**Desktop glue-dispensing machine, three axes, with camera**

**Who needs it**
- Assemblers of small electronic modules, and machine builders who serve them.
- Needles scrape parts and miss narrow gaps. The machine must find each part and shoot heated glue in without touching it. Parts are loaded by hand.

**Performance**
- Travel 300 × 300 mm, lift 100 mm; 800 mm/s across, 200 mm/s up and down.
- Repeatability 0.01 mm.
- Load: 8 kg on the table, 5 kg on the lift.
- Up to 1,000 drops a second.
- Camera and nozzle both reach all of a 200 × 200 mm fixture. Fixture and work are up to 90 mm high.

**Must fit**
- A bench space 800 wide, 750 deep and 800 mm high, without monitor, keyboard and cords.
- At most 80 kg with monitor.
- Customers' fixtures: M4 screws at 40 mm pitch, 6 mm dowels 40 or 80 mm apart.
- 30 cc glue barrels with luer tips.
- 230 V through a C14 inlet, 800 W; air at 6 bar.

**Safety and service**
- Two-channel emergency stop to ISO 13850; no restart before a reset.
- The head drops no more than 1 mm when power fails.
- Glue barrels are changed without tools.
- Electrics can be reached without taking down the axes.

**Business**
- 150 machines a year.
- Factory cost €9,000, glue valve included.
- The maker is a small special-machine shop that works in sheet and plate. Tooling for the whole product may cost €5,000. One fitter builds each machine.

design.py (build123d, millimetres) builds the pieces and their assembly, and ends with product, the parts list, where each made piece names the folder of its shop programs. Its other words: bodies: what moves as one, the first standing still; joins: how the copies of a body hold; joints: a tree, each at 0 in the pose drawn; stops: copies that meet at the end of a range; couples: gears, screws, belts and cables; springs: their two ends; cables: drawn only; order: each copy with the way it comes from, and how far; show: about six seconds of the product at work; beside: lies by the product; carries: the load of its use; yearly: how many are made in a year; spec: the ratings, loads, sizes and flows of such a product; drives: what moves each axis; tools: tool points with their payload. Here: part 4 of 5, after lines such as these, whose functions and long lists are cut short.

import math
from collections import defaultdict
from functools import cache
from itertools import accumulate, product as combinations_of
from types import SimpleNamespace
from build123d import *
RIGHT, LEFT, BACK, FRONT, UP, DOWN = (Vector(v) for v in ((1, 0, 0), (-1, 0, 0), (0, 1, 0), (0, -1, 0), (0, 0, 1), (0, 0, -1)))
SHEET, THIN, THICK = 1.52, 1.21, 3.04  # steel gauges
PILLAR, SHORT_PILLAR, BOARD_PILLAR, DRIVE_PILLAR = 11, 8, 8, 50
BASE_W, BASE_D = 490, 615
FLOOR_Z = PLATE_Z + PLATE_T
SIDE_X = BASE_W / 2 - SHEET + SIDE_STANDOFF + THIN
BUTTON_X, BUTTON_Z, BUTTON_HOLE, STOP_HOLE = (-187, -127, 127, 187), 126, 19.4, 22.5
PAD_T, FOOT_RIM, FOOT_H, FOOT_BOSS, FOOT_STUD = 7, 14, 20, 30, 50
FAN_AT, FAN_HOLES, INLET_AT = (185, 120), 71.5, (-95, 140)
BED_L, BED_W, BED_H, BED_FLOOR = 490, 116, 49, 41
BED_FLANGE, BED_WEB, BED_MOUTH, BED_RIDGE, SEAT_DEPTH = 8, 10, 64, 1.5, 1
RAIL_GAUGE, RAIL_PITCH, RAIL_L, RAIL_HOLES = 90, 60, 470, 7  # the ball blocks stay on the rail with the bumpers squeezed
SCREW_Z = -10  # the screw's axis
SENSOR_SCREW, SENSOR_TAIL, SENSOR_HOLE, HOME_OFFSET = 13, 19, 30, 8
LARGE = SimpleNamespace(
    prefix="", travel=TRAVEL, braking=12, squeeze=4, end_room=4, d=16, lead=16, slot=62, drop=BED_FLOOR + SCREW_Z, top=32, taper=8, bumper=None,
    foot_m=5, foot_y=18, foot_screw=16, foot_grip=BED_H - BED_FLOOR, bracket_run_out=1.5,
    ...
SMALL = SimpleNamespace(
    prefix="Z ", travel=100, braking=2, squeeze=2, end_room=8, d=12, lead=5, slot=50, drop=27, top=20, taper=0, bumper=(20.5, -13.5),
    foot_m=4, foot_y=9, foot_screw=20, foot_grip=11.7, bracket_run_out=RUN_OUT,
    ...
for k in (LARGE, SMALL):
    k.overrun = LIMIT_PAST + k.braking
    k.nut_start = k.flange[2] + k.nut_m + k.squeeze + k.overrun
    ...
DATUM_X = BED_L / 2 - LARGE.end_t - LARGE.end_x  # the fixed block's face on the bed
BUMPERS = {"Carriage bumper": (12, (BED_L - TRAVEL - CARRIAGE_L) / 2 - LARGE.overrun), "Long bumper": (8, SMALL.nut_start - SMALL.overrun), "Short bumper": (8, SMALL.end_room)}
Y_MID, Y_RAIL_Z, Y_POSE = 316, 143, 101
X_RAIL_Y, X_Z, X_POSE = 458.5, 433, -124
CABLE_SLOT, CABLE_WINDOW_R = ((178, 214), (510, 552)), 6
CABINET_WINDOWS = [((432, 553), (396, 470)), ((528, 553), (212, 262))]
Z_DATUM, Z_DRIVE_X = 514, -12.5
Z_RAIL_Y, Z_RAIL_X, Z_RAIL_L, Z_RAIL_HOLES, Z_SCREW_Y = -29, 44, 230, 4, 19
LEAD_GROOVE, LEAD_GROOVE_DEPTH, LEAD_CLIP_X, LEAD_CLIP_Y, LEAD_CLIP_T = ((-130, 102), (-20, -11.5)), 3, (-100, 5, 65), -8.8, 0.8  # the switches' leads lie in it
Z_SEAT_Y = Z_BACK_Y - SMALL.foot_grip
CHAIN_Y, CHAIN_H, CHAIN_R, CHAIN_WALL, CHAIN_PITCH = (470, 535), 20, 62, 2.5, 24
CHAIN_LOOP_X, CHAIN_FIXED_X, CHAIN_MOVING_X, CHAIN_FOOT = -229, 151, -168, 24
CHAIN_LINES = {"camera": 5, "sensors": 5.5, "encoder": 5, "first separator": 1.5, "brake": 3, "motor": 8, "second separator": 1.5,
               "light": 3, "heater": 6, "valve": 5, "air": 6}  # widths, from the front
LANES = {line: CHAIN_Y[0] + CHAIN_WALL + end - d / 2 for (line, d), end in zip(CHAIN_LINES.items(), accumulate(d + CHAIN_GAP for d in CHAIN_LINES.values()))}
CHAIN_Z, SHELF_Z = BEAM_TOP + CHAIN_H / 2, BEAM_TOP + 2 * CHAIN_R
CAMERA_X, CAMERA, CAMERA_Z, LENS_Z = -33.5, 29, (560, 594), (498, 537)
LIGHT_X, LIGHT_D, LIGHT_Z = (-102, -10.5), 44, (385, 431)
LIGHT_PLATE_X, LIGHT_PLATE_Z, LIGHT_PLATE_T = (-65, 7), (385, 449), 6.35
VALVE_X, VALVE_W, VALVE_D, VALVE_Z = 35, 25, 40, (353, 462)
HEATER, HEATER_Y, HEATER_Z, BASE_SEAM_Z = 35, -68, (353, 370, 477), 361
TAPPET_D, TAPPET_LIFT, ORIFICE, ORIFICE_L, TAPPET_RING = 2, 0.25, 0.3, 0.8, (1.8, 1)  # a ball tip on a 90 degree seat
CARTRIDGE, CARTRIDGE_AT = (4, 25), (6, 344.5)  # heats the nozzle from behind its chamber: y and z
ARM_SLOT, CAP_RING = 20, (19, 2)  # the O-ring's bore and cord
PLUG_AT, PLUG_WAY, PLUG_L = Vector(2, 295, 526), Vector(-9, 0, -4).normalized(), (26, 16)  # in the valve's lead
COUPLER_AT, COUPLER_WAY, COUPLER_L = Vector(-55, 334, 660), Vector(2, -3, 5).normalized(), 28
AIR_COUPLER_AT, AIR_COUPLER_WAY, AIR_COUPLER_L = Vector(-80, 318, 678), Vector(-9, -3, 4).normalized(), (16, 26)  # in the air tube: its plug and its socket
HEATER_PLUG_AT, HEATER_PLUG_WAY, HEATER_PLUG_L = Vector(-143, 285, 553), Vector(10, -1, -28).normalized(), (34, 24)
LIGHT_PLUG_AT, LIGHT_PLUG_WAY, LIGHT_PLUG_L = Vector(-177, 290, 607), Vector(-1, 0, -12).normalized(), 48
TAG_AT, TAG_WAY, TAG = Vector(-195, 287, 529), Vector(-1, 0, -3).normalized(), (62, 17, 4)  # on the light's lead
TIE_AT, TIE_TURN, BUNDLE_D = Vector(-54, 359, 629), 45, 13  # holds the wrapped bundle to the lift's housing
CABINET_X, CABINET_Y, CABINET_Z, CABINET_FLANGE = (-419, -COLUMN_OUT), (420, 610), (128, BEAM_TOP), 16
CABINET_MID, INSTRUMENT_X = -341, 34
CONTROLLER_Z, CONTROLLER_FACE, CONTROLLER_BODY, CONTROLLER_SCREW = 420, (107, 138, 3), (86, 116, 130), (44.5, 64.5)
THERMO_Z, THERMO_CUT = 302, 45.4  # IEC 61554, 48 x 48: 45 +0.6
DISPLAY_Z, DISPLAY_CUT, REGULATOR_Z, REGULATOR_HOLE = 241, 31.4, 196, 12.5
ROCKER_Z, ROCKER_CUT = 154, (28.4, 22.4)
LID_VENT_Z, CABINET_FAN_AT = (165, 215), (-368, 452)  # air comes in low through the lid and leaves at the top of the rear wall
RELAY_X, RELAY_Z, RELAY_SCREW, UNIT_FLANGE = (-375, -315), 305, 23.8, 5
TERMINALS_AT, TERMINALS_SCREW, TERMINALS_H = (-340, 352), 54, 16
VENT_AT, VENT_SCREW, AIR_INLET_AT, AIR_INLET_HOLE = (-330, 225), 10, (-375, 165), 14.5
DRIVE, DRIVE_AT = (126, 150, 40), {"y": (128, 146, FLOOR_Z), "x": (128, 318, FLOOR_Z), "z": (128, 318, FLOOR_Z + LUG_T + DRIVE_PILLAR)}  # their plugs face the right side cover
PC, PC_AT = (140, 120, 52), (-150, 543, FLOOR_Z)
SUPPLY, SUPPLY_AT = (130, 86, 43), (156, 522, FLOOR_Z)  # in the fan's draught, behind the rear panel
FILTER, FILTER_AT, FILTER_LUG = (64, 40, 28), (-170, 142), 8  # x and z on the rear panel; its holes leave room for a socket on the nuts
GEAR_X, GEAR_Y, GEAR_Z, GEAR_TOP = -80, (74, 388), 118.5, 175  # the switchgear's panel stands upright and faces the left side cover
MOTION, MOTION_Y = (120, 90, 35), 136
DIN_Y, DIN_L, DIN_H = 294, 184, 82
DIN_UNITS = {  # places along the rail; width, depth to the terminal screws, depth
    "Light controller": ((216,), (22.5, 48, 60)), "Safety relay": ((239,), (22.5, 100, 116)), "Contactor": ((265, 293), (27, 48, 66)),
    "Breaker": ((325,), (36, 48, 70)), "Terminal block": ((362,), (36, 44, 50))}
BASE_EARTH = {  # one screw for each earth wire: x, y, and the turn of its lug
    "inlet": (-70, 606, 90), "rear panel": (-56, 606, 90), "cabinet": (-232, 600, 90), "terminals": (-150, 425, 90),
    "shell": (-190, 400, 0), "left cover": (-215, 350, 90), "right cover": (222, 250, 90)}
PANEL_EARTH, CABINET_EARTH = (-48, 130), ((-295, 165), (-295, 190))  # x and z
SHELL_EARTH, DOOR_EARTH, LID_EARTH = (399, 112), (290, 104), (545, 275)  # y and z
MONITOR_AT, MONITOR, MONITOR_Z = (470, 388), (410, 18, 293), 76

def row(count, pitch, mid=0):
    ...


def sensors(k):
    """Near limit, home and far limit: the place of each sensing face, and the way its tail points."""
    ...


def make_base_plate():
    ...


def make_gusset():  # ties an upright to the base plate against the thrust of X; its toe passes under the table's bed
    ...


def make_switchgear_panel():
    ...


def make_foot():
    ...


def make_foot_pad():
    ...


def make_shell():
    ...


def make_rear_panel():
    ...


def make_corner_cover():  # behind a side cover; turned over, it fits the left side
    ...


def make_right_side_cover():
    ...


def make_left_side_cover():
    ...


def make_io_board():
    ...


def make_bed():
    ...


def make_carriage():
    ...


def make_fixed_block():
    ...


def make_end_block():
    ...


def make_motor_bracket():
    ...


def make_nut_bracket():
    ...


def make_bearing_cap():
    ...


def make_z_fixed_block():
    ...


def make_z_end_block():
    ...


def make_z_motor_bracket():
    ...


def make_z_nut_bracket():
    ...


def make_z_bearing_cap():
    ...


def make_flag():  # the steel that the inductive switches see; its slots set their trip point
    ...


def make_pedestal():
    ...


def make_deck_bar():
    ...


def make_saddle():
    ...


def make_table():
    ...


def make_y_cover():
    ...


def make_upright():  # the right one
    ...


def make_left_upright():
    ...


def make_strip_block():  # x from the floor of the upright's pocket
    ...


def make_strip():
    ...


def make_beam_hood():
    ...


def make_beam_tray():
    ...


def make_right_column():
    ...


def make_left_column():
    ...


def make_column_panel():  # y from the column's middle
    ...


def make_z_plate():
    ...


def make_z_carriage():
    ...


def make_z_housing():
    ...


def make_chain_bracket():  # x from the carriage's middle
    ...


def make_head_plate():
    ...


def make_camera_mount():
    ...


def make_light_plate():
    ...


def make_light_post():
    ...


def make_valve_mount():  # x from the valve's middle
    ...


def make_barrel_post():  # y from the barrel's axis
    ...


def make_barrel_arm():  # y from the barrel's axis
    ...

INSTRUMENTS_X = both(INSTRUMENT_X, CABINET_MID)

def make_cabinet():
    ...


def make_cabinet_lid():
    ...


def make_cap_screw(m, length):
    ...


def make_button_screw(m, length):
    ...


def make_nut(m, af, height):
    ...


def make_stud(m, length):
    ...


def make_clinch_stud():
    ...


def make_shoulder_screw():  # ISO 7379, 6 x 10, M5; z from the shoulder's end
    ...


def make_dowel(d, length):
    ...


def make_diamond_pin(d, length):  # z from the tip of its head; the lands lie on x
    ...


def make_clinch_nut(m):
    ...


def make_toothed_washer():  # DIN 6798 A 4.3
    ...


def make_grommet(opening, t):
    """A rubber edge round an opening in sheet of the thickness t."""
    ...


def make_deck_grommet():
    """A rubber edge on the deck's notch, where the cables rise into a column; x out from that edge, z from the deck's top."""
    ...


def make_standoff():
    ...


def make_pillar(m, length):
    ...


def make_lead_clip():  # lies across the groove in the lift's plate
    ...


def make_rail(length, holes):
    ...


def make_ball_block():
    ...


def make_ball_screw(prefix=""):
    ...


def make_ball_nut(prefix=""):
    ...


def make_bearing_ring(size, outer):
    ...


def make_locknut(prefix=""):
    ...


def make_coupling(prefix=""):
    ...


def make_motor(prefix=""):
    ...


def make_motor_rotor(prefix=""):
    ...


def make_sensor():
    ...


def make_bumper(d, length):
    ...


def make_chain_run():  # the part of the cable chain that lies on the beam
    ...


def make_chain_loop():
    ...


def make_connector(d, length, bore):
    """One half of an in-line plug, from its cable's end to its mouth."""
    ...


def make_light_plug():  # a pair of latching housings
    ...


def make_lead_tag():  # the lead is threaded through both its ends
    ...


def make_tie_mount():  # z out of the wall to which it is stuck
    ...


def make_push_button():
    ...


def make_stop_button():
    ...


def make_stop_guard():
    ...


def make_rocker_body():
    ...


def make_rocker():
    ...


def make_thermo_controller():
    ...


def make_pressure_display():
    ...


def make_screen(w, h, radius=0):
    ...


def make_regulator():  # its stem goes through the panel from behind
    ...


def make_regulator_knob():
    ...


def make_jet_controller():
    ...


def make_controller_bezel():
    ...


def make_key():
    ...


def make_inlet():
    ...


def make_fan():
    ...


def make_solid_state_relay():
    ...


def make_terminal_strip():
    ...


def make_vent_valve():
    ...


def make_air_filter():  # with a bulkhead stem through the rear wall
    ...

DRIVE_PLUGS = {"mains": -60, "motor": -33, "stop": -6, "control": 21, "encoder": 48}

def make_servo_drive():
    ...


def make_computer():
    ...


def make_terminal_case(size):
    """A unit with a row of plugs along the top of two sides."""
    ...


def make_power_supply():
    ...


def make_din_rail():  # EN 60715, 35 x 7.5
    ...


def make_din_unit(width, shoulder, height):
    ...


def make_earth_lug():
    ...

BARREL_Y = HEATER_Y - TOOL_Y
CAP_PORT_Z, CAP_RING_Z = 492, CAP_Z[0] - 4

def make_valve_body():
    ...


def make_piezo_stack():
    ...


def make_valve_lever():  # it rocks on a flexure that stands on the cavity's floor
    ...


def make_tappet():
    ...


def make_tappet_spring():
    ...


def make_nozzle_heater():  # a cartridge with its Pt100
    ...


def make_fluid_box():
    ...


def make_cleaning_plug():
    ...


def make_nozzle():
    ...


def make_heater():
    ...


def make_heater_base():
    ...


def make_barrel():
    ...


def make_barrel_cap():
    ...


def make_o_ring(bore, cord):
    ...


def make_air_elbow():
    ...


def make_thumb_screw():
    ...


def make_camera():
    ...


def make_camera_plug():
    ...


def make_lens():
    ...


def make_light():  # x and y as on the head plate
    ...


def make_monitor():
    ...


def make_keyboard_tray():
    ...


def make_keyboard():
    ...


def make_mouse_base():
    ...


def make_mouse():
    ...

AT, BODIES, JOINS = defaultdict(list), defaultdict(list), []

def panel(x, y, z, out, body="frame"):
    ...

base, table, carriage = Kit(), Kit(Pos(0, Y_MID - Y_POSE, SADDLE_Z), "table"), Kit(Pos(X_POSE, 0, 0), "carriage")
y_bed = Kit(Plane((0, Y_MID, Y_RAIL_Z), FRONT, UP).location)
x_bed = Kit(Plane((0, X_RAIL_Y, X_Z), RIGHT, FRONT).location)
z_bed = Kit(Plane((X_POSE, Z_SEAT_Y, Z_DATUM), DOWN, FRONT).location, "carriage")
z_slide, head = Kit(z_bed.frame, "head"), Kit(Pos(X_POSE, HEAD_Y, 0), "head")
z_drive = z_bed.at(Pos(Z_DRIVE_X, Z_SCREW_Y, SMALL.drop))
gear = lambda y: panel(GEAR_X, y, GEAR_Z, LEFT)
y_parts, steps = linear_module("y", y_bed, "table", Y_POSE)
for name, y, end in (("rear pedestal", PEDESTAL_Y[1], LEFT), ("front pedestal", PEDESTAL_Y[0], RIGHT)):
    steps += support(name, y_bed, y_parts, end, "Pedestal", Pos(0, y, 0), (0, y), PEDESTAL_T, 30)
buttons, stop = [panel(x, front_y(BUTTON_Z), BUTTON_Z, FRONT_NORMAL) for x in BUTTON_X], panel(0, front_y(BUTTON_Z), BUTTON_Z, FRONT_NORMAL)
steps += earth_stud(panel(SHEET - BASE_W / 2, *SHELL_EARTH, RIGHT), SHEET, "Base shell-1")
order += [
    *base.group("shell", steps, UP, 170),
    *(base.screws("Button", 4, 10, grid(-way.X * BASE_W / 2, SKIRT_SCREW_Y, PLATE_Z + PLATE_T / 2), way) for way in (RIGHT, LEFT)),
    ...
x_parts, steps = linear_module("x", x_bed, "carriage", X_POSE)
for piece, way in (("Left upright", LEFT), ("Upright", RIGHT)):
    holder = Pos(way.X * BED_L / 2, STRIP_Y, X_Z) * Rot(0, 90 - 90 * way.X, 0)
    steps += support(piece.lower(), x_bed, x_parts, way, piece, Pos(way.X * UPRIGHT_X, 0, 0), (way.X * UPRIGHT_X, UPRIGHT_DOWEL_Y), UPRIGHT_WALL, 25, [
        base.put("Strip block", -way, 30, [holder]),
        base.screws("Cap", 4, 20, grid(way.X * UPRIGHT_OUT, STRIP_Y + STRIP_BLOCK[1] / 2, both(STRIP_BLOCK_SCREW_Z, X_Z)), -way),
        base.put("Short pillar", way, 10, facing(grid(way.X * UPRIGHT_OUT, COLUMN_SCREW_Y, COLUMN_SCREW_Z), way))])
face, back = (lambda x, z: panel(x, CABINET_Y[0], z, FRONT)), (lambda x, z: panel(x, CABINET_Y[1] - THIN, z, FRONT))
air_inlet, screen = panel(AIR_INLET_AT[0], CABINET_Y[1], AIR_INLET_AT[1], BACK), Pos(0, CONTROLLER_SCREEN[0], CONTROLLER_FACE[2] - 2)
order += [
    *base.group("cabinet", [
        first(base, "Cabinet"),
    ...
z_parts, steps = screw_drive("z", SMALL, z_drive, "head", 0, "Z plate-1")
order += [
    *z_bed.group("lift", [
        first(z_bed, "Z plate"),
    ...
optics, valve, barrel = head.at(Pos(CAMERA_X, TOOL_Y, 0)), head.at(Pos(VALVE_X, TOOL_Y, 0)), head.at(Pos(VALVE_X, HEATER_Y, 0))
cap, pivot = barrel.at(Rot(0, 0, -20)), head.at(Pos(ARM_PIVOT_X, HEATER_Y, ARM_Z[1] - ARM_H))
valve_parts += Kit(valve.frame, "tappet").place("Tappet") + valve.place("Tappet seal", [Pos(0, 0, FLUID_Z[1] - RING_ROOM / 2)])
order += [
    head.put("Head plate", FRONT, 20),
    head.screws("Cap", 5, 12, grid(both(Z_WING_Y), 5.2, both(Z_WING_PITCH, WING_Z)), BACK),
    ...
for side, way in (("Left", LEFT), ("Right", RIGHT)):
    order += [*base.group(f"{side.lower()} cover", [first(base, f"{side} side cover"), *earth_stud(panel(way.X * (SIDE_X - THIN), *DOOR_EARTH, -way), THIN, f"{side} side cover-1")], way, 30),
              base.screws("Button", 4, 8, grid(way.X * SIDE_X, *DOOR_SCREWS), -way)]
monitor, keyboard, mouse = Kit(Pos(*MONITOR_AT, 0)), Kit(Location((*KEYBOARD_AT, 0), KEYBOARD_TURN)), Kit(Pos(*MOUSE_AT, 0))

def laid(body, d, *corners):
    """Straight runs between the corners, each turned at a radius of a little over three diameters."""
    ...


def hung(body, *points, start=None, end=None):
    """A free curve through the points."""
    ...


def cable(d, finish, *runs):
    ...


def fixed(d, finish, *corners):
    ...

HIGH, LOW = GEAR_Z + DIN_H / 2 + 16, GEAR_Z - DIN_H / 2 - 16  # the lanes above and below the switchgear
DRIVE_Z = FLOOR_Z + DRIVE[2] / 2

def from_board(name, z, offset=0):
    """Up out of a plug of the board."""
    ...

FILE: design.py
def from_drive(axis, plug, x, z=None, offset=0):
    """Out of a drive's plug as far as x, and then to the height z."""
    at = Vector(DRIVE_AT[axis]) + Vector(DRIVE[0] / 2 + 8, DRIVE_PLUGS[plug] + offset, DRIVE[2] / 2)
    return [at, (x, at.Y, at.Z), *[(x, at.Y, z)] * bool(z)]


def from_rail(unit, offset, depth, lane, copy=0):
    """Out of a terminal of a unit on the mounting rail, into the lane above or below it."""
    x, y = GEAR_X - depth, DIN_UNITS[unit][0][copy] + offset
    return [(x, y, GEAR_Z + math.copysign(DIN_H / 2, lane - GEAR_Z)), (x, y, lane)]


def from_supply(x, side, z):
    """Up out of the power supply: its front row is 24 V, its rear row mains."""
    y = SUPPLY_AT[1] + side * (SUPPLY[1] / 2 - 8)
    return [(x, y, FLOOR_Z + SUPPLY[2] + 8), (x, y, z)]


def from_motion(y, side, x):
    z = GEAR_Z + side * (MOTION[1] / 2 - 8)
    return [(GEAR_X - MOTION[2] - 8, y, z), (x, y, z)]


def from_filter(x, side, y):
    """Its lower row is the line's, its upper row the load's."""
    z = FILTER_AT[1] + side * (FILTER[1] / 2 - 8)
    return [(x, BASE_D - SHEET - FILTER[2] - 8, z), (x, y, z)]


def from_earth(name, reach=10):
    """Out of the tail of a lug on the base plate."""
    x, y, turn = BASE_EARTH[name]
    return [(Location((x, y, FLOOR_Z + 3.5), turn) * Pos(-16 - s, 0, 0)).position for s in (0, reach)]


def to_lug(x, y, z, out, reach=10):
    """Into the tail of a lug on a wall."""
    return [panel(x, y, z, out).point((-16 - s, 0, 3.5)) for s in (reach, 0)]


def strap(name, *loop, end):
    """An earth strap with a loop, so that its cover can be laid down."""
    return cable(3, EARTH, hung("frame", name[0], *loop, end[1], start=name[1] - name[0], end=end[1] - end[0]))


def over_motor(y, z, x0, x1):
    """From one bay of the base to the other, behind the rear pedestal."""
    return [(x0, y, z), (x1, y, z)]


def up_column(x, y, z, top):
    """Into a column's duct at the height z, and up it."""
    return [(x, y, z), (x, y, top)]


def terminal(way):
    """One of the twelve ways of the cabinet's strip."""
    return Vector(row(12, 7.5, TERMINALS_AT[0])[way], CABINET_Y[1] - THIN - TERMINALS_H, TERMINALS_AT[1])


def to_strip(way):
    return [terminal(way) + FRONT * 25, terminal(way)]


def relay(x, side, end):
    """A relay's terminal: the load's pair is at its upper end, the control pair at the lower."""
    return Vector(x + 13 * side, RELAY_FRONT, RELAY_Z + 21 * end)


def link(a, b):
    return hung("frame", a, (a + b) / 2 + FRONT * 20, b, start=FRONT, end=BACK)


def through_chain(line, before, after, d=None, shift=0, lift=0):
    """Up through the hood, along the chain and out on the carriage."""
    d, y, low, high = d or CHAIN_LINES[line], LANES[line] + shift, CHAIN_Z + lift, CHAIN_Z + 2 * CHAIN_R - lift
    behind = LANES[line] - LANES["camera"]
    slot = (CABLE_SLOT[0][1] - 7 - 0.42 * behind - lift, CABLE_SLOT[1][0] + 6 + 0.55 * behind + shift)
    return [*laid("frame", d, *before, (*slot, 470), (*slot, low), (CHAIN_FIXED_X + 14, y, low), (CHAIN_FIXED_X - 2 * CHAIN_FOOT, y, low)),
            ["carriage", [CHAIN_LOOP_X, y, low], list(LEFT)], ["carriage", [CHAIN_LOOP_X - CHAIN_R + lift, y, CHAIN_Z + CHAIN_R], list(UP)],
            *laid("carriage", d, (CHAIN_LOOP_X, y, high), *[(x, y if v is None else v, high if z is None else z) for x, v, z in after])]


def from_right_column(x, y, z):
    return [*up_column(x, y, z, 400), (x - 35, y - 8, 435)]


def to_z_motor(socket, x):
    """Off the chain at x, and through the slot in the lift's plate."""
    z = Z_DATUM - Z_DRIVE_X - SMALL.motor_x - SMALL.sockets[socket]
    return [(x, None, None), (X_POSE - 7, 440, z), (X_POSE - 7, Z_SEAT_Y - SMALL.drop + 8, z)]


def to_drop(x):
    """Off the end of the chain bracket's shelf, and round its ear."""
    return [(-92 + x, None, None), (-92 + x, None, 580), (-51 + x, 440, 580), (-51 + x, 418, 580)]


def arch(offset, count):
    """The wrapped bundle's way round the lift's housing, as far as its point of that number."""
    points = [Vector(p) + offset for p in ARCH]
    return (hung("carriage", *points)[:3] + hung("head", *points)[3:])[:count]


def straight(body, at, way, length):
    """Through an in-line plug."""
    return hung(body, *(at + way * length * i / 4 for i in range(5)))


ARCH = [(-47, 388, 600), TIE_AT, (-82, 326, 663), (-126, 322, 673), (-157, 306, 659), (-166, 284, 620)]
CAMERA_LOOP = [(-184, 356, 700), (-170, 322, 717), (-157, 305, 696)]  # it sinks with the head, round the corner of the lift's housing
BLACK_PVC, GREY_PVC, ORANGE_PVC, BLUE_PVC, BLUE_TUBE, EARTH = "black rubber", "#70747c rubber", "#ea5a1e rubber", "#5f80c4 rubber", "#4a76d8 plastic", "#8fb52a rubber"
X_PLUG_X = {socket: DATUM_X + LARGE.motor_x + x for socket, x in LARGE.sockets.items()}
X_PLUG_Y = X_RAIL_Y - SCREW_Z + LARGE.motor[0] / 2 + 11
Y_PLUG_Y, Y_PLUG_Z = {socket: Y_MID - x for socket, x in X_PLUG_X.items()}, Y_RAIL_Z - (X_PLUG_Y - X_RAIL_Y)
CONTROLLER_BACK, RELAY_FRONT, VENT_FRONT = CABINET_Y[0] + CONTROLLER_BODY[2], CABINET_Y[1] - THIN - 26, CABINET_Y[1] - THIN - 30
THERMO_BACK, INLET_BACK, PC_SIDE = CABINET_Y[0] + 64, BASE_D - 24, PC_AT[0] + PC[0] / 2
CABINET_LUGS = [to_lug(x, CABINET_Y[1] - THIN, z, FRONT) for x, z in CABINET_EARTH]
RESET = 2  # of the four buttons

# Supply rails
#   230 V, 6 A: inlet with T6.3 A fuse > filter > rocker switch > breaker C6 > terminals, in 3 x 1 mm2.
#   Earth: inlet > base plate; from there one wire each to terminals, rear panel, shell, side covers and cabinet, and from the cabinet to its lid. No lug takes two wires.
#   230 V, 3 A rated: terminals > both contactors in series > the three servo drives (1.6 A rated, 5.8 A peak to each motor, in 4 x 0.75 mm2, shielded).
#   230 V, 0.6 A: terminals > jet controller > both temperature controllers.
#   24 V, 8.3 A from the power supply, of which 7.1 A are used: PC 1.5 A; heaters 2.5 and 1.25 A; cabinet fan 0.1 A; IO board 1.7 A, fused at 2.5 A.
# Loads and inputs
#   X, Y and Z motors and their encoders: each from its drive, which takes its commands from the motion controller; Z's run through the chain.
#   Stop button: two channels to the safety relay. Its instant contacts start the drives' quick stop; 0.1 s later its delayed ones take their torque off (STO)
#     and drop both contactors, the brake and the vent valve. It closes only when Reset is pressed and let go, and only while both contactors' mirror contacts are shut.
#   Z brake, 0.3 A: from the IO board, in a pair of its own. The Z drive's brake output releases it, so it shuts when that drive trips; a 22 V clamp ends its current at once.
#   Nine proximity switches and three buttons: the IO board's inputs, on to the motion controller. Base fan and light controller: from the IO board.
#   Jet valve: from the jet controller, which the cabinet's signal cable triggers and inhibits.
#   Heaters of barrel and nozzle: a solid-state relay each, Pt100s to the temperature controllers; all meet the head's heater cable at the cabinet's terminal strip.
#   Camera: to the PC, powered over its data cable. Coaxial light: from the light controller.
#   Air, 6 bar: filter > regulator (and pressure switch) > vent valve > chain > barrel.
cables = [
    # Mains
    fixed(5, BLACK_PVC, (INLET_AT[0], INLET_BACK, INLET_AT[1]), (INLET_AT[0], 560, INLET_AT[1]), *from_filter(-152, -1, 560)[::-1]),
    fixed(5, BLACK_PVC, *from_filter(-188, 1, 560), (-205, 535, 122), *up_column(-251, 535, 122, 222), (CABINET_MID + 6, 535, 222),
          (CABINET_MID + 6, 535, ROCKER_Z), (CABINET_MID + 6, CABINET_Y[0] + 22, ROCKER_Z)),
    fixed(5, BLACK_PVC, *from_rail("Breaker", 9, 44, HIGH), (-124, 470, HIGH), (-124, 541.5, 116), *up_column(-251, 541.5, 116, 222), (CABINET_MID - 6, 541.5, 222),
          (CABINET_MID - 6, 541.5, ROCKER_Z), (CABINET_MID - 6, CABINET_Y[0] + 22, ROCKER_Z)),
    fixed(5, BLACK_PVC, *from_rail("Breaker", 0, 36, LOW), *from_rail("Terminal block", 0, 36, LOW)[::-1]),
    fixed(5, BLACK_PVC, *from_rail("Terminal block", -9, 28, HIGH), *from_rail("Contactor", 0, 28, HIGH, 1)[::-1]),
    fixed(5, BLACK_PVC, *from_rail("Contactor", 7, 36, LOW, 1), *from_rail("Contactor", 0, 36, LOW)[::-1]),
    fixed(5, BLACK_PVC, *from_rail("Contactor", 0, 18, HIGH), (-98, 410, HIGH), (-98, 410, DRIVE_Z), (30, 410, DRIVE_Z), (30, 231, DRIVE_Z), (215, 231, DRIVE_Z),
          *from_drive("x", "mains", 215, offset=6)[::-1]),
    fixed(5, BLACK_PVC, *from_drive("x", "mains", 221, offset=-6), *from_drive("z", "mains", 221, offset=-6)[::-1]),
    fixed(5, BLACK_PVC, *from_drive("z", "mains", 232, 165, 6), *from_drive("y", "mains", 232, 165)[::-1]),
    fixed(5, BLACK_PVC, *from_rail("Terminal block", 9, 28, HIGH), *over_motor(581, HIGH, -108, 80), *from_supply(120, 1, HIGH)[::-1]),
    fixed(5, BLACK_PVC, *from_rail("Terminal block", 0, 36, HIGH), (-116, 480, HIGH), (-116, 548, 116), *up_column(-251, 548, 116, 222), (-284, 548, 222), (-284, 582, 222),
          (-284, 582, 385), (-318, 582, 385), (-318, CONTROLLER_BACK, 385)),
    fixed(4, BLACK_PVC, (-376, CONTROLLER_BACK, 372), (-376, 570, 372), (-376, 570, 345), (-385, 510, 345), (-385, 510, 316), (-385, THERMO_BACK, 316)),
    fixed(4, BLACK_PVC, (-362, THERMO_BACK, 316), (-362, 505, 316), (-320, 505, 316), (-320, THERMO_BACK, 316)),
    # Earth
    fixed(3, EARTH, (INLET_AT[0], INLET_BACK, INLET_AT[1] - 9), (INLET_AT[0], 579, INLET_AT[1] - 9), (-70, 580, 120), *from_earth("inlet")[::-1]),
    fixed(3, EARTH, *from_earth("rear panel"), (-56, 580, PANEL_EARTH[1]), (-76, 586, PANEL_EARTH[1]), *to_lug(PANEL_EARTH[0], BASE_D - SHEET, PANEL_EARTH[1], FRONT)),
    fixed(3, EARTH, *from_earth("terminals", 38), *from_rail("Terminal block", 9, 36, LOW)[::-1]),
    fixed(3, EARTH, *from_earth("shell", 14), (-240, 425, FLOOR_Z + 3.5), *to_lug(SHEET - BASE_W / 2, *SHELL_EARTH, RIGHT)),
    fixed(3, EARTH, *from_earth("cabinet", 20), *up_column(-245, 553, 90, 150), *up_column(-245, 548, 195, 240), (-275, 548, 240), (-321, 570, 190), *CABINET_LUGS[1]),
    strap(from_earth("left cover"), (-222, 300, 70), (-234, 280, 100), (-236, 310, 135), (-244, 338, 120), end=to_lug(THIN - SIDE_X, *DOOR_EARTH, RIGHT)),
    strap(from_earth("right cover"), (231, 216, 64), (241, 240, 72), (244, 330, 76), (249, 340, 96), end=to_lug(SIDE_X - THIN, *DOOR_EARTH, LEFT)),
    strap(CABINET_LUGS[0][::-1], (-345, 596, 180), (-385, 535, 205), (-402, 560, 235), (-408, 588, 262), end=to_lug(CABINET_X[0] + THIN, *LID_EARTH, RIGHT)),
    # 24 V
    fixed(4, BLACK_PVC, *from_supply(130, -1, 170), *over_motor(586, 170, 130, -154), *from_board("supply", 170)[::-1]),
    fixed(4, BLACK_PVC, *from_supply(104, -1, 124), (63, 487, 124), (63, 487, 80), (PC_SIDE, 487, 80)),
    fixed(4, BLACK_PVC, *from_supply(143, -1, 170), *over_motor(590.5, 170, 143, -170), (-170, 535, 134), *up_column(-245, 535, 134, 240), (-288, 535, 240), (-288, 535, TERMINALS_AT[1]), *to_strip(10)),
    *(cable(2.5, BLACK_PVC, link(terminal(way), relay(x, side, 1))) for x, ways in zip(RELAY_X, ((0, 3), (7, 9))) for way, side in zip(ways, (-1, 1))),
    *(cable(3, GREY_PVC, hung("frame", (x, THERMO_BACK, THERMO_Z - 10), relay(r, -1, -1), start=BACK, end=BACK)) for x, r in zip(INSTRUMENTS_X, RELAY_X)),
    *(cable(3, GREY_PVC, hung("frame", (x, THERMO_BACK, THERMO_Z), (x, 540, 343), terminal(way), start=BACK, end=BACK)) for x, way in zip(INSTRUMENTS_X, (1, 8))),
    fixed(3, BLACK_PVC, terminal(10) + UP * 4, terminal(10) + Vector(0, -20, 4), (-308, 573, 425), (-308, 596, 425), (CABINET_FAN_AT[0] + 40, 596, 425)),
    fixed(6, GREY_PVC, *from_board("controller", 155.5), *from_motion(86, 1, -150)[::-1]),
    fixed(3, BLACK_PVC, *from_board("light", 170), (-124, 132, 170), *from_rail("Light controller", 0, 44, 170)[::-1]),
    fixed(3, BLACK_PVC, *from_board("fan", HIGH), *over_motor(587, HIGH, -154, 120), (120, 600, 150), (FAN_AT[0] - 40, 600, 150)),
    fixed(5, GREY_PVC, *from_board("cabinet", HIGH), (-222, 380, HIGH), (-190, 470, HIGH), (-190, 541.5, 134), *up_column(-245, 541.5, 134, 240), (-280, 541.5, 240), (-280, 541.5, TERMINALS_AT[1]), *to_strip(11)),
    cable(3, GREY_PVC, hung("frame", terminal(6), (-338, 562, 325), (-345, 558, 275), (VENT_AT[0], VENT_FRONT + 10, VENT_AT[1] + 30), start=FRONT, end=BACK)),
    cable(3, GREY_PVC, hung("frame", terminal(5), (-341, 540, 335), (-330, 500, DISPLAY_Z + 16), (INSTRUMENTS_X[1], CABINET_Y[0] + 28, DISPLAY_Z + 8), start=FRONT, end=FRONT)),
    cable(3, GREY_PVC, hung("frame", terminal(2), (-366, CONTROLLER_BACK, 385), start=FRONT, end=FRONT)),
    # Buttons and stop
    fixed(4, GREY_PVC, stop.point((-10, 0, -28)), stop.point((-100, 0, -28)), (-100, 46, LOW), (-134, 70, LOW), *from_rail("Safety relay", 0, 54, LOW)[::-1]),
    fixed(3, GREY_PVC, buttons[RESET].point((0, 0, -30)), buttons[RESET].point((0, 0, -42)), (BUTTON_X[RESET], 59, LOW), (80, 34, LOW), (-105, 34, LOW), (-126, 70, LOW),
          *from_rail("Safety relay", 0, 46, LOW)[::-1]),
    *(fixed(3, GREY_PVC, b.point((0, 0, -30)), b.point((0, 0, -42)), (x, 59, 164), *[(100, 42, 164), (-100, 42, 164)] * (x > 0), (-163 - 4 * i, 85, 164), (-163 - 4 * i, 147 + 2 * i, 164),
            *from_board("buttons", 100, 2 * i - 3)[::-1]) for i, (x, b) in enumerate(zip(BUTTON_X, buttons)) if i != RESET),
    fixed(4, GREY_PVC, *from_rail("Safety relay", 0, 100, 173), (-180, 171, 173), *from_board("relay", 100)[::-1]),
    fixed(3, GREY_PVC, *from_rail("Safety relay", 0, 24, LOW), *from_rail("Contactor", -4, 24, LOW)[::-1]),
    fixed(3, GREY_PVC, *from_rail("Contactor", 4, 18, LOW), *from_rail("Contactor", 0, 18, LOW, 1)[::-1]),
    fixed(3, GREY_PVC, *from_rail("Safety relay", 0, 94, LOW), (-174, 396, LOW), (-90, 396, LOW), (-40, 406, LOW), (209, 406, LOW), (209, 345, LOW), *from_drive("x", "stop", 209, offset=5)[::-1]),
    fixed(3, GREY_PVC, *from_drive("x", "stop", 209, offset=-5), *from_drive("z", "stop", 209, offset=-5)[::-1]),
    fixed(3, GREY_PVC, *from_drive("z", "stop", 209, 169, 5), *from_drive("y", "stop", 209, 169)[::-1]),
    fixed(3, GREY_PVC, *from_board("drive", 104), (-215, 34, 104), (195, 34, 104), (195, 320, 104), (209, 339, 108), *from_drive("z", "control", 209)[::-1]),
    # Motion controller, drives and motors
    fixed(5, GREY_PVC, *from_motion(180, 1, -144), (-144, 225, 168), (-144, 494, 168), (-144, 494, FLOOR_Z + PC[2])),
    fixed(5, GREY_PVC, *from_motion(90, -1, -139), (-139, 40, 81.5), (239, 40, 81.5), *from_drive("y", "control", 239, offset=-6)[::-1]),
    fixed(5, GREY_PVC, *from_drive("y", "control", 216, 170, 6), *from_drive("z", "control", 216, 170, -7)[::-1]),
    fixed(5, GREY_PVC, *from_drive("z", "control", 216, offset=7), *from_drive("x", "control", 216, offset=7)[::-1]),
    *(fixed(d, finish, *from_drive("y", plug, out, z), (x, DRIVE_AT["y"][1] + DRIVE_PLUGS[plug], z), (x, 470, z), (x, 545, 67), (x, Y_PLUG_Y[plug], 67), (0, Y_PLUG_Y[plug], 67), (0, Y_PLUG_Y[plug], Y_PLUG_Z))
      for d, finish, plug, out, x, z in ((8, BLACK_PVC, "motor", 224, 79, 170), (5, GREY_PVC, "encoder", 215, 87, 162))),
    *(fixed(d, finish, *from_drive("x", plug, out), (out, y, DRIVE_Z), (x, y, DRIVE_Z), (x, y, 148), (x, duct, 148), *up_column(-237, duct, 148, 372), (X_PLUG_X[plug], duct, X_Z), (X_PLUG_X[plug], X_PLUG_Y, X_Z))
      for d, finish, plug, out, y, x, duct in ((8, BLACK_PVC, "motor", 224, 425, -90, 536), (5, GREY_PVC, "encoder", 215, 417, -80, 544))),
    cable(8, BLACK_PVC, through_chain("motor", [*from_drive("z", "motor", 224), (224, 380, 131), (170, 440, 153), (170, 543, 153), *from_right_column(246, 543, 153)], to_z_motor("motor", -127))),
    cable(5, GREY_PVC, through_chain("encoder", [*from_drive("z", "encoder", 215), (215, 395, 145), (185, 440, 163), (185, 549, 163), *from_right_column(237, 549, 163)], to_z_motor("encoder", -139))),
    cable(3, BLACK_PVC, through_chain("brake", [*from_board("brake", 167), (-210, 400, 167), *over_motor(581, 166, -210, 145), (145, 535, 140), *from_right_column(245, 535, 140)], to_z_motor("brake", -134))),
]
for i, (x, y, tail) in enumerate(sensors(LARGE)):  # the switches' leads leave through the bed's floor
    lead = lambda bed: [bed.point((DATUM_X + x + tail * s, y, z - BED_FLOOR)) for s, z in ((SENSOR_TAIL, 4), (SENSOR_HOLE, 4), (SENSOR_HOLE, -18))]
    cross, duct = (397.5, 393, 402)[i], 547.5 + 2.5 * i
    cables += [
        fixed(2.5, BLACK_PVC, *lead(y_bed), (-30, cross, 84), (-205 - 3 * i, cross, 84), (-205 - 3 * i, 117 - 3 * i, 100), *from_board("Y", 100, 3 - 3 * i)[::-1]),
        fixed(2.5, BLACK_PVC, *lead(x_bed), (-205, duct, 396 + 3 * i), *up_column(-237, duct, 158, 396 + 3 * i)[::-1], (-200 + 3 * i, duct, 158), (-200 + 3 * i, 470, 165), (-200 + 3 * i, 260, 165),
              *from_board("X", 160, 3 - 3 * i)[::-1])]
for i, (x, y, tail) in enumerate(sensors(SMALL)):  # under their clips up the groove in the lift's plate, and through the chain as one bundle
    turn, lane, sunk = Z_DRIVE_X + x + tail * SENSOR_HOLE, LEAD_GROOVE[1][1] - 1.5 - 2.75 * i, SEAT_DEPTH - LEAD_GROOVE_DEPTH + 1.3
    lead = [tuple(z_bed.point(p)) for p in ((-128, lane, -35), (-128, lane, sunk), (turn - 26, lane, sunk), (turn - 15, lane, 2.3), (turn, lane, 2.3),
                                            (turn, Z_SCREW_Y + y, 2.8), (Z_DRIVE_X + x + tail * SENSOR_TAIL, Z_SCREW_Y + y, 2.8))]
    before = [*from_board("Z", 153, 3 - 3 * i), (-215 - 3 * i, 400, 172), *over_motor(594.5, 166.5 + 3 * i, -215 - 3 * i, 135), (135, 539 + 3 * i, 170), *from_right_column(237, 539 + 3 * i, 170)]
    turn = 2 * math.pi * i / 3
    cables.append(cable(2.5, BLACK_PVC, through_chain("sensors", before, [(lead[0][0], None, None), *lead], 2.5, 1.45 * math.sin(turn), 1.45 * math.cos(turn))))
cables += [
    # Through the chain to the head
    cable(5, BLACK_PVC, through_chain("camera", [(PC_SIDE, 550, 80), (63, 550, 80), (63, 550, 132), (150, 535, 132), *from_right_column(237, 535, 132)],
                                      [(-145, None, None), (-145, 450, 655), (-183, 432, 660), (-184, 405, 668)]),
          hung("head", *CAMERA_LOOP, optics.point((3, 0, CAMERA_Z[1] + 36)), end=DOWN)),
    cable(11, BLACK_PVC, hung("carriage", (-184, 405, 668), CAMERA_LOOP[0])[:1], hung("head", *CAMERA_LOOP, (-155, 309, 665))),  # spiral wrap round the camera's lead
    cable(3, BLACK_PVC, through_chain("light", [*from_rail("Light controller", 0, 10, 170), *over_motor(581, 170, -90, 100), (140, 551, 146), *from_right_column(245, 551, 146)], to_drop(-3)),
          arch(LEFT * 3, 5), straight("head", LIGHT_PLUG_AT, LIGHT_PLUG_WAY, LIGHT_PLUG_L / 2)),
    cable(3, BLACK_PVC, straight("head", LIGHT_PLUG_AT + LIGHT_PLUG_WAY * LIGHT_PLUG_L / 2, LIGHT_PLUG_WAY, LIGHT_PLUG_L / 2), straight("head", TAG_AT, TAG_WAY, TAG[0]),
          hung("head", (-229, 302, 442), (-231, 332, 428), (-226, 347, 416), head.point((LIGHT_X[0] + 16, -LIGHT_PLATE_T, 408)), start=(-1, 2, -3), end=FRONT)),
    cable(6, BLUE_PVC, through_chain("heater", [*to_strip(4)[::-1], (-351, 568, 400), (-300, 568, 445), (-280, 545, 445), (170, 545, 445)], to_drop(0)),
          arch(Vector(), 6), straight("head", HEATER_PLUG_AT, HEATER_PLUG_WAY, HEATER_PLUG_L[0])),
    cable(6, BLACK_PVC, straight("head", HEATER_PLUG_AT, HEATER_PLUG_WAY, HEATER_PLUG_L[0])[-1:],
          hung("head", HEATER_PLUG_AT + HEATER_PLUG_WAY * sum(HEATER_PLUG_L), barrel.point((-27, 14, HEATER_Z[2])), start=HEATER_PLUG_WAY, end=HEATER_PLUG_WAY)),
    cable(3, BLACK_PVC, laid("head", 3, *(valve.point(p) for p in ((-14.5, BARREL_Y + HEATER / 2, 440), (-14.5, -10, 440), (-14.5, -10, 372), (-29.5, *CARTRIDGE_AT[:1], 360),
                                                                  (-29.5, *CARTRIDGE_AT), (-HEATER / 2 - 2, *CARTRIDGE_AT))))),  # on from the barrel's heater to the nozzle's
    cable(5, ORANGE_PVC, through_chain("valve", [(-318, CONTROLLER_BACK, 453), (-318, 582, 453), (-284, 582, 453), (-284, 545, 453), (160, 545, 453)], to_drop(3)),
          arch(RIGHT * 3, 2), straight("carriage", COUPLER_AT, COUPLER_WAY, COUPLER_L), [["carriage", [-28, 306, 680], [2, -1, -2]]],
          hung("head", (-5, 300, 638), (15, 295, 564), PLUG_AT, start=(1, 0, -3), end=PLUG_WAY), straight("head", PLUG_AT, PLUG_WAY, PLUG_L[0])[1:]),
    cable(5, GREY_PVC, straight("head", PLUG_AT, PLUG_WAY, PLUG_L[0])[-1:],
          hung("head", PLUG_AT + PLUG_WAY * sum(PLUG_L), (-70, 298, 490), valve.point((7, -8, VALVE_Z[1] + 8)), start=PLUG_WAY, end=DOWN)),
    cable(6, BLUE_TUBE, through_chain("air", [(VENT_AT[0] + 8, VENT_FRONT, VENT_AT[1]), (VENT_AT[0] + 8, 524, VENT_AT[1]), (-278, 524, 275), (-278, 548, 380), (-278, 548, 461), (150, 548, 461)], to_drop(0)),
          arch(UP * 3, 2), straight("carriage", AIR_COUPLER_AT, AIR_COUPLER_WAY, AIR_COUPLER_L[0])),
    cable(6, BLUE_TUBE, straight("carriage", AIR_COUPLER_AT + AIR_COUPLER_WAY * AIR_COUPLER_L[0], AIR_COUPLER_WAY, AIR_COUPLER_L[1]),
          hung("head", (-153, 290, 675), (-164, 272, 626), (-152, 252, 566), (-121, 232, 522), (-93, 225, 500), cap.point((20, -16, CAP_PORT_Z)), end=Vector(cap.way(BACK)))),
    cable(BUNDLE_D, BLACK_PVC, hung("carriage", (-75, 470, 580), (-51, 425, 581), ARCH[0])[:2], arch(Vector(), 6)),  # spiral wrap round the head's lines
    # Air in the cabinet
    fixed(6, BLUE_TUBE, (AIR_INLET_AT[0], CABINET_Y[1] - 62, AIR_INLET_AT[1]), (AIR_INLET_AT[0], 520, AIR_INLET_AT[1]), (INSTRUMENTS_X[1] - 8, 495, REGULATOR_Z - 8), (INSTRUMENTS_X[1] - 8, CABINET_Y[0] + 50, REGULATOR_Z - 8)),

    fixed(6, BLUE_TUBE, (INSTRUMENTS_X[1] - 8, CABINET_Y[0] + 50, REGULATOR_Z + 8), (INSTRUMENTS_X[1] - 8, 495, REGULATOR_Z + 8), (VENT_AT[0] - 8, 555, VENT_AT[1] - 10), (VENT_AT[0] - 8, VENT_FRONT, VENT_AT[1])),
    fixed(4, BLUE_TUBE, (INSTRUMENTS_X[1] + 8, CABINET_Y[0] + 50, REGULATOR_Z), (INSTRUMENTS_X[1] + 8, 490, REGULATOR_Z), (INSTRUMENTS_X[1] + 8, 490, DISPLAY_Z - 6), (INSTRUMENTS_X[1] + 8, CABINET_Y[0] + 28, DISPLAY_Z - 6)),
    # To the monitor
    fixed(5, BLACK_PVC, (PC_AT[0], PC_AT[1] + PC[1] / 2 - 9, FLOOR_Z + 30), (PC_AT[0], 650, FLOOR_Z + 30), (-60, 650, 3), (MONITOR_AT[0] + 58, 650, 3),
          (MONITOR_AT[0] + 28, 535, 3), (MONITOR_AT[0] + 18, 495, 40), (MONITOR_AT[0] + 12, 460, 150), (MONITOR_AT[0] + 6, MONITOR_AT[1] + 36, 150)),
]


if __name__ == "__main__":
    assembly = Compound(children=[
        AT["Base plate"][0] * make_base_plate(),  # Base plate-1
        *[place * make_gusset() for place in AT["Gusset"]],  # Gusset
        AT["Switchgear panel"][0] * make_switchgear_panel(),  # Switchgear panel-1
        *[place * make_pillar(4, DRIVE_PILLAR) for place in AT["Drive pillar"]],  # Drive pillar
        *[place * make_servo_drive() for place in AT["Servo drive"]],  # Servo drive
        AT["Computer"][0] * make_computer(),  # Computer-1
        AT["Motion controller"][0] * make_terminal_case(MOTION),  # Motion controller-1
        AT["Light controller"][0] * make_din_unit(*DIN_UNITS["Light controller"][1]),  # Light controller-1
        AT["Safety relay"][0] * make_din_unit(*DIN_UNITS["Safety relay"][1]),  # Safety relay-1
        AT["Power supply"][0] * make_power_supply(),  # Power supply-1
        AT["Mains filter"][0] * make_terminal_case(FILTER),  # Mains filter-1
        AT["Mounting rail"][0] * make_din_rail(),  # Mounting rail-1
        *[place * make_toothed_washer() for place in AT["Toothed washer"]],  # Toothed washer
        *[place * make_clinch_stud() for place in AT["Earth stud"]],  # Earth stud
        *[place * make_earth_lug() for place in AT["Earth lug"]],  # Earth lug
        AT["Breaker"][0] * make_din_unit(*DIN_UNITS["Breaker"][1]),  # Breaker-1
        *[place * make_din_unit(*DIN_UNITS["Contactor"][1]) for place in AT["Contactor"]],  # Contactor
        AT["Terminal block"][0] * make_din_unit(*DIN_UNITS["Terminal block"][1]),  # Terminal block-1
        *[place * make_pillar(3, BOARD_PILLAR) for place in AT["Board pillar"]],  # Board pillar
        AT["IO board"][0] * make_io_board(),  # IO board-1
        *[place * make_bed() for place in AT["Bed"]],  # Bed
        *[place * make_rail(RAIL_L, RAIL_HOLES) for place in AT["Rail"]],  # Rail
        *[place * make_ball_screw() for place in AT["Ball screw"]],  # Ball screw
        *[place * make_ball_nut() for place in AT["Ball nut"]],  # Ball nut
        *[place * make_nut_bracket() for place in AT["Nut bracket"]],  # Nut bracket
        *[place * make_fixed_block() for place in AT["Fixed block"]],  # Fixed block
        *[place * make_end_block() for place in AT["End block"]],  # End block
        *[place * make_bearing_ring(LARGE.bearing, True) for place in AT["Thrust bearing outer ring"]],  # Thrust bearing outer ring
        *[place * make_bearing_ring(LARGE.bearing, False) for place in AT["Thrust bearing inner ring"]],  # Thrust bearing inner ring
        *[place * make_bearing_ring(LARGE.end_bearing, True) for place in AT["End bearing outer ring"]],  # End bearing outer ring
        *[place * make_bearing_ring(LARGE.end_bearing, False) for place in AT["End bearing inner ring"]],  # End bearing inner ring
        *[place * make_motor() for place in AT["Servo motor"]],  # Servo motor
        *[place * make_motor_rotor() for place in AT["Servo rotor"]],  # Servo rotor
        *[place * make_coupling() for place in AT["Coupling"]],  # Coupling
        *[place * make_bumper(*BUMPERS["Carriage bumper"]) for place in AT["Carriage bumper"]],  # Carriage bumper
        AT["Long bumper"][0] * make_bumper(*BUMPERS["Long bumper"]),  # Long bumper-1
        AT["Short bumper"][0] * make_bumper(*BUMPERS["Short bumper"]),  # Short bumper-1
        *[place * make_flag() for place in AT["Flag"]],  # Flag
        *[place * make_bearing_cap() for place in AT["Bearing cap"]],  # Bearing cap
        *[place * make_locknut() for place in AT["Locknut"]],  # Locknut
        *[place * make_motor_bracket() for place in AT["Motor bracket"]],  # Motor bracket
        *[place * make_sensor() for place in AT["Proximity switch"]],  # Proximity switch
        *[place * make_carriage() for place in AT["Carriage"]],  # Carriage
        *[place * make_ball_block() for place in AT["Ball block"]],  # Ball block
        *[place * make_pedestal() for place in AT["Pedestal"]],  # Pedestal
        *[place * make_deck_bar() for place in AT["Deck bar"]],  # Deck bar
        AT["Base shell"][0] * make_shell(),  # Base shell-1
        *[place * make_standoff() for place in AT["Standoff"]],  # Standoff
        *[place * make_push_button() for place in AT["Push button"]],  # Push button
        *[place * make_nut(19, 22, 3) for place in AT["Button nut"]],  # Button nut
        AT["Stop guard"][0] * make_stop_guard(),  # Stop guard-1
        AT["Stop button"][0] * make_stop_button(),  # Stop button-1
        AT["Stop nut"][0] * make_nut(22, 27, 4),  # Stop nut-1
        *[place * make_deck_grommet() for place in AT["Deck grommet"]],  # Deck grommet
        *[place * make_nut(4, 7, 3.2) for place in AT["Nut M4"]],  # Nut M4
        AT["Rear panel"][0] * make_rear_panel(),  # Rear panel-1
        AT["Mains inlet"][0] * make_inlet(),  # Mains inlet-1
        *[place * make_fan() for place in AT["Fan"]],  # Fan
        AT["Saddle"][0] * make_saddle(),  # Saddle-1
        AT["Table axis cover"][0] * make_y_cover(),  # Table axis cover-1
        AT["Table"][0] * make_table(),  # Table-1
        AT["Upright"][0] * make_upright(),  # Upright-1
        AT["Left upright"][0] * make_left_upright(),  # Left upright-1
        *[place * make_strip_block() for place in AT["Strip block"]],  # Strip block
        *[place * make_pillar(5, PILLAR) for place in AT["Pillar"]],  # Pillar
        *[place * make_pillar(5, SHORT_PILLAR) for place in AT["Short pillar"]],  # Short pillar
        AT["Beam strip"][0] * make_strip(),  # Beam strip-1
        AT["Beam tray"][0] * make_beam_tray(),  # Beam tray-1
        AT["Beam hood"][0] * make_beam_hood(),  # Beam hood-1
        AT["Hood grommet"][0] * make_grommet(CABLE_SLOT, THIN),  # Hood grommet-1
        *[place * make_foot() for place in AT["Foot"]],  # Foot
        *[place * make_foot_pad() for place in AT["Foot pad"]],  # Foot pad
        *[place * make_stud(12, FOOT_STUD) for place in AT["Foot stud"]],  # Foot stud
        *[place * make_nut(12, 18, 6) for place in AT["Foot nut"]],  # Foot nut
        *[place * make_corner_cover() for place in AT["Corner cover"]],  # Corner cover
        AT["Left column"][0] * make_left_column(),  # Left column-1
        *[place * make_column_panel() for place in AT["Column panel"]],  # Column panel
        AT["Right column"][0] * make_right_column(),  # Right column-1
        AT["Cabinet"][0] * make_cabinet(),  # Cabinet-1
        AT["Upper grommet"][0] * make_grommet(CABINET_WINDOWS[0], 2 * THIN),  # Upper grommet-1
        AT["Lower grommet"][0] * make_grommet(CABINET_WINDOWS[1], 2 * THIN),  # Lower grommet-1
        *[place * make_solid_state_relay() for place in AT["Solid-state relay"]],  # Solid-state relay
        AT["Terminal strip"][0] * make_terminal_strip(),  # Terminal strip-1
        AT["Vent valve"][0] * make_vent_valve(),  # Vent valve-1
        AT["Air filter"][0] * make_air_filter(),  # Air filter-1
        AT["Bulkhead nut"][0] * make_nut(14, 17, 4),  # Bulkhead nut-1
        AT["Regulator"][0] * make_regulator(),  # Regulator-1
        AT["Regulator nut"][0] * make_nut(12, 14, 3),  # Regulator nut-1
        AT["Regulator knob"][0] * make_regulator_knob(),  # Regulator knob-1
        AT["Jet controller"][0] * make_jet_controller(),  # Jet controller-1
        AT["Controller bezel"][0] * make_controller_bezel(),  # Controller bezel-1
        AT["Controller screen"][0] * make_screen(72, 59, 2),  # Controller screen-1
        AT["Jet key"][0] * make_key(),  # Jet key-1
        AT["Power key"][0] * make_key(),  # Power key-1
        *[place * make_thermo_controller() for place in AT["Temperature controller"]],  # Temperature controller
        AT["Pressure switch"][0] * make_pressure_display(),  # Pressure switch-1
        AT["Pressure screen"][0] * make_screen(25, 17),  # Pressure screen-1
        AT["Mains switch"][0] * make_rocker_body(),  # Mains switch-1
        AT["Rocker"][0] * make_rocker(),  # Rocker-1
        AT["Cabinet lid"][0] * make_cabinet_lid(),  # Cabinet lid-1
        AT["Z plate"][0] * make_z_plate(),  # Z plate-1
        *[place * make_lead_clip() for place in AT["Lead clip"]],  # Lead clip
        AT["Z rail"][0] * make_rail(Z_RAIL_L, Z_RAIL_HOLES),  # Z rail-1
        AT["Z ball screw"][0] * make_ball_screw(SMALL.prefix),  # Z ball screw-1
        AT["Z ball nut"][0] * make_ball_nut(SMALL.prefix),  # Z ball nut-1
        AT["Z nut bracket"][0] * make_z_nut_bracket(),  # Z nut bracket-1
        AT["Z fixed block"][0] * make_z_fixed_block(),  # Z fixed block-1
        AT["Z end block"][0] * make_z_end_block(),  # Z end block-1
        AT["Z thrust bearing outer ring"][0] * make_bearing_ring(SMALL.bearing, True),  # Z thrust bearing outer ring-1
        AT["Z thrust bearing inner ring"][0] * make_bearing_ring(SMALL.bearing, False),  # Z thrust bearing inner ring-1
        AT["Z end bearing outer ring"][0] * make_bearing_ring(SMALL.end_bearing, True),  # Z end bearing outer ring-1
        AT["Z end bearing inner ring"][0] * make_bearing_ring(SMALL.end_bearing, False),  # Z end bearing inner ring-1
        AT["Z servo motor"][0] * make_motor(SMALL.prefix),  # Z servo motor-1
        AT["Z servo rotor"][0] * make_motor_rotor(SMALL.prefix),  # Z servo rotor-1
        AT["Z coupling"][0] * make_coupling(SMALL.prefix),  # Z coupling-1
        *[place * make_z_bearing_cap() for place in AT["Z bearing cap"]],  # Z bearing cap
        AT["Z locknut"][0] * make_locknut(SMALL.prefix),  # Z locknut-1
        AT["Z motor bracket"][0] * make_z_motor_bracket(),  # Z motor bracket-1
        AT["Z carriage"][0] * make_z_carriage(),  # Z carriage-1
        AT["Z housing"][0] * make_z_housing(),  # Z housing-1
        AT["Tie mount"][0] * make_tie_mount(),  # Tie mount-1
        AT["Chain bracket"][0] * make_chain_bracket(),  # Chain bracket-1
        AT["Chain run"][0] * make_chain_run(),  # Chain run-1
        AT["Chain loop"][0] * make_chain_loop(),  # Chain loop-1
        AT["Valve body"][0] * make_valve_body(),  # Valve body-1
        AT["Piezo stack"][0] * make_piezo_stack(),  # Piezo stack-1
        AT["Valve lever"][0] * make_valve_lever(),  # Valve lever-1
        AT["Tappet"][0] * make_tappet(),  # Tappet-1
        AT["Tappet spring"][0] * make_tappet_spring(),  # Tappet spring-1
        AT["Tappet seal"][0] * make_o_ring(*TAPPET_RING),  # Tappet seal-1
        AT["Nozzle heater"][0] * make_nozzle_heater(),  # Nozzle heater-1
        AT["Fluid box"][0] * make_fluid_box(),  # Fluid box-1
        AT["Nozzle"][0] * make_nozzle(),  # Nozzle-1
        AT["Cleaning plug"][0] * make_cleaning_plug(),  # Cleaning plug-1
        AT["Barrel heater"][0] * make_heater(),  # Barrel heater-1
        AT["Heater base"][0] * make_heater_base(),  # Heater base-1
        AT["Head plate"][0] * make_head_plate(),  # Head plate-1
        AT["Camera"][0] * make_camera(),  # Camera-1
        AT["Camera plug"][0] * make_camera_plug(),  # Camera plug-1
        AT["Lens"][0] * make_lens(),  # Lens-1
        AT["Camera mount"][0] * make_camera_mount(),  # Camera mount-1
        AT["Coaxial light"][0] * make_light(),  # Coaxial light-1
        AT["Light plate"][0] * make_light_plate(),  # Light plate-1
        AT["Light post"][0] * make_light_post(),  # Light post-1
        AT["Valve mount"][0] * make_valve_mount(),  # Valve mount-1
        AT["Barrel"][0] * make_barrel(),  # Barrel-1
        AT["Barrel cap"][0] * make_barrel_cap(),  # Barrel cap-1
        AT["Cap ring"][0] * make_o_ring(*CAP_RING),  # Cap ring-1
        AT["Air elbow"][0] * make_air_elbow(),  # Air elbow-1
        AT["Barrel post"][0] * make_barrel_post(),  # Barrel post-1
        AT["Shoulder screw"][0] * make_shoulder_screw(),  # Shoulder screw-1
        AT["Barrel arm"][0] * make_barrel_arm(),  # Barrel arm-1
        AT["Thumb screw"][0] * make_thumb_screw(),  # Thumb screw-1
        AT["Valve plug"][0] * make_connector(12, PLUG_L[0], 5.1),  # Valve plug-1
        AT["Valve socket"][0] * make_connector(10, PLUG_L[1], 5.1),  # Valve socket-1
        AT["Heater plug"][0] * make_connector(12, HEATER_PLUG_L[0], 6.1),  # Heater plug-1
        AT["Heater socket"][0] * make_connector(11, HEATER_PLUG_L[1], 6.1),  # Heater socket-1
        AT["Air plug"][0] * make_connector(13, AIR_COUPLER_L[0], 6.1),  # Air plug-1
        AT["Air socket"][0] * make_connector(15, AIR_COUPLER_L[1], 6.1),  # Air socket-1
        AT["Lead coupler"][0] * make_connector(14, COUPLER_L, 5.1),  # Lead coupler-1
        AT["Light plug"][0] * make_light_plug(),  # Light plug-1
        AT["Lead tag"][0] * make_lead_tag(),  # Lead tag-1
        AT["Left side cover"][0] * make_left_side_cover(),  # Left side cover-1
        AT["Right side cover"][0] * make_right_side_cover(),  # Right side cover-1
        AT["Monitor"][0] * make_monitor(),  # Monitor-1
        AT["Monitor screen"][0] * make_screen(MONITOR[0] - 27, MONITOR[2] - 32),  # Monitor screen-1
        AT["Keyboard"][0] * make_keyboard(),  # Keyboard-1
        AT["Keyboard tray"][0] * make_keyboard_tray(),  # Keyboard tray-1
        AT["Mouse"][0] * make_mouse(),  # Mouse-1
        AT["Mouse base"][0] * make_mouse_base(),  # Mouse base-1
        *[place * make_dowel(6, 16) for place in AT["Dowel 6x16"]],  # Dowel 6x16
        *[place * make_cap_screw(3, 10) for place in AT["Cap screw M3x10"]],  # Cap screw M3x10
        *[place * make_button_screw(3, 6) for place in AT["Button screw M3x6"]],  # Button screw M3x6
        *[place * make_cap_screw(4, 16) for place in AT["Cap screw M4x16"]],  # Cap screw M4x16
        *[place * make_cap_screw(5, 20) for place in AT["Cap screw M5x20"]],  # Cap screw M5x20
        *[place * make_cap_screw(3, 8) for place in AT["Cap screw M3x8"]],  # Cap screw M3x8
        *[place * make_button_screw(3, 8) for place in AT["Button screw M3x8"]],  # Button screw M3x8
        *[place * make_cap_screw(5, 16) for place in AT["Cap screw M5x16"]],  # Cap screw M5x16
        *[place * make_cap_screw(4, 10) for place in AT["Cap screw M4x10"]],  # Cap screw M4x10
        *[place * make_cap_screw(4, 12) for place in AT["Cap screw M4x12"]],  # Cap screw M4x12
        *[place * make_dowel(4, 10) for place in AT["Dowel 4x10"]],  # Dowel 4x10
        AT["Dowel 4x20"][0] * make_dowel(4, 20),  # Dowel 4x20-1
        AT["Diamond pin"][0] * make_diamond_pin(4, 20),  # Diamond pin-1
        *[place * make_dowel(5, 12) for place in AT["Dowel 5x12"]],  # Dowel 5x12
        *[place * make_cap_screw(6, 30) for place in AT["Cap screw M6x30"]],  # Cap screw M6x30
        *[place * make_cap_screw(6, 20) for place in AT["Cap screw M6x20"]],  # Cap screw M6x20
        *[place * make_button_screw(4, 10) for place in AT["Button screw M4x10"]],  # Button screw M4x10
        *[place * make_clinch_nut(4) for place in AT["Clinch nut M4"]],  # Clinch nut M4
        *[place * make_button_screw(4, 30) for place in AT["Button screw M4x30"]],  # Button screw M4x30
        *[place * make_button_screw(4, 6) for place in AT["Button screw M4x6"]],  # Button screw M4x6
        *[place * make_cap_screw(5, 12) for place in AT["Cap screw M5x12"]],  # Cap screw M5x12
        *[place * make_cap_screw(6, 25) for place in AT["Cap screw M6x25"]],  # Cap screw M6x25
        *[place * make_cap_screw(5, 30) for place in AT["Cap screw M5x30"]],  # Cap screw M5x30
        *[place * make_cap_screw(8, 20) for place in AT["Cap screw M8x20"]],  # Cap screw M8x20
        *[place * make_button_screw(5, 6) for place in AT["Button screw M5x6"]],  # Button screw M5x6
        *[place * make_button_screw(5, 8) for place in AT["Button screw M5x8"]],  # Button screw M5x8
        *[place * make_button_screw(4, 8) for place in AT["Button screw M4x8"]],  # Button screw M4x8
        *[place * make_clinch_nut(3) for place in AT["Clinch nut M3"]],  # Clinch nut M3
        *[place * make_cap_screw(4, 20) for place in AT["Cap screw M4x20"]],  # Cap screw M4x20
        *[place * make_cap_screw(4, 30) for place in AT["Cap screw M4x30"]],  # Cap screw M4x30
        *[place * make_cap_screw(3, 20) for place in AT["Cap screw M3x20"]],  # Cap screw M3x20
        *[place * make_cap_screw(4, 45) for place in AT["Cap screw M4x45"]],  # Cap screw M4x45
        AT["Cap screw M4x50"][0] * make_cap_screw(4, 50),  # Cap screw M4x50-1
        *[place * make_cap_screw(3, 45) for place in AT["Cap screw M3x45"]],  # Cap screw M3x45
    ])

WHITE, BLACK, BRIGHT, STEEL = "#ecebe8 paint", "#20252e paint", "#cfd5de aluminium", "steel"
ALUMINIUM, DC01 = "aluminium 6061-T6", "steel DC01"
SERVO = {LARGE.prefix: "AC servo motor 200 W 230 V 0.64 N m, 60 mm flange, 17-bit encoder", SMALL.prefix: "AC servo motor 100 W 230 V 0.32 N m, 40 mm flange, 17-bit encoder, 24 V brake"}
VALVE = "piezo jet valve 1000 Hz with 30 cc barrel heater 24 V 60 W and nozzle heater 24 V 30 W, each with Pt100 and thermal fuse"
AIR_COUPLER = "self-sealing quick coupler 6 mm, 1 MPa"
CONTROLLER, MONITOR_UNIT, PUSH_PULL = "piezo jet controller 230 V 100 W", "monitor 19 inch 230 V 20 W", "push-pull cable plug and socket, 4 poles, 160 V 7 A"


def made(piece, material, finish):
    return {piece: {"folder": piece.lower().replace(" ", "_"), "material": material, "finish": finish}}


def bought(piece, name, finish, material, grams, threads=()):
    return {piece: {"bought": name, "finish": finish, "material": material, "grams": grams, **({"threads": list(threads)} if threads else {})}}
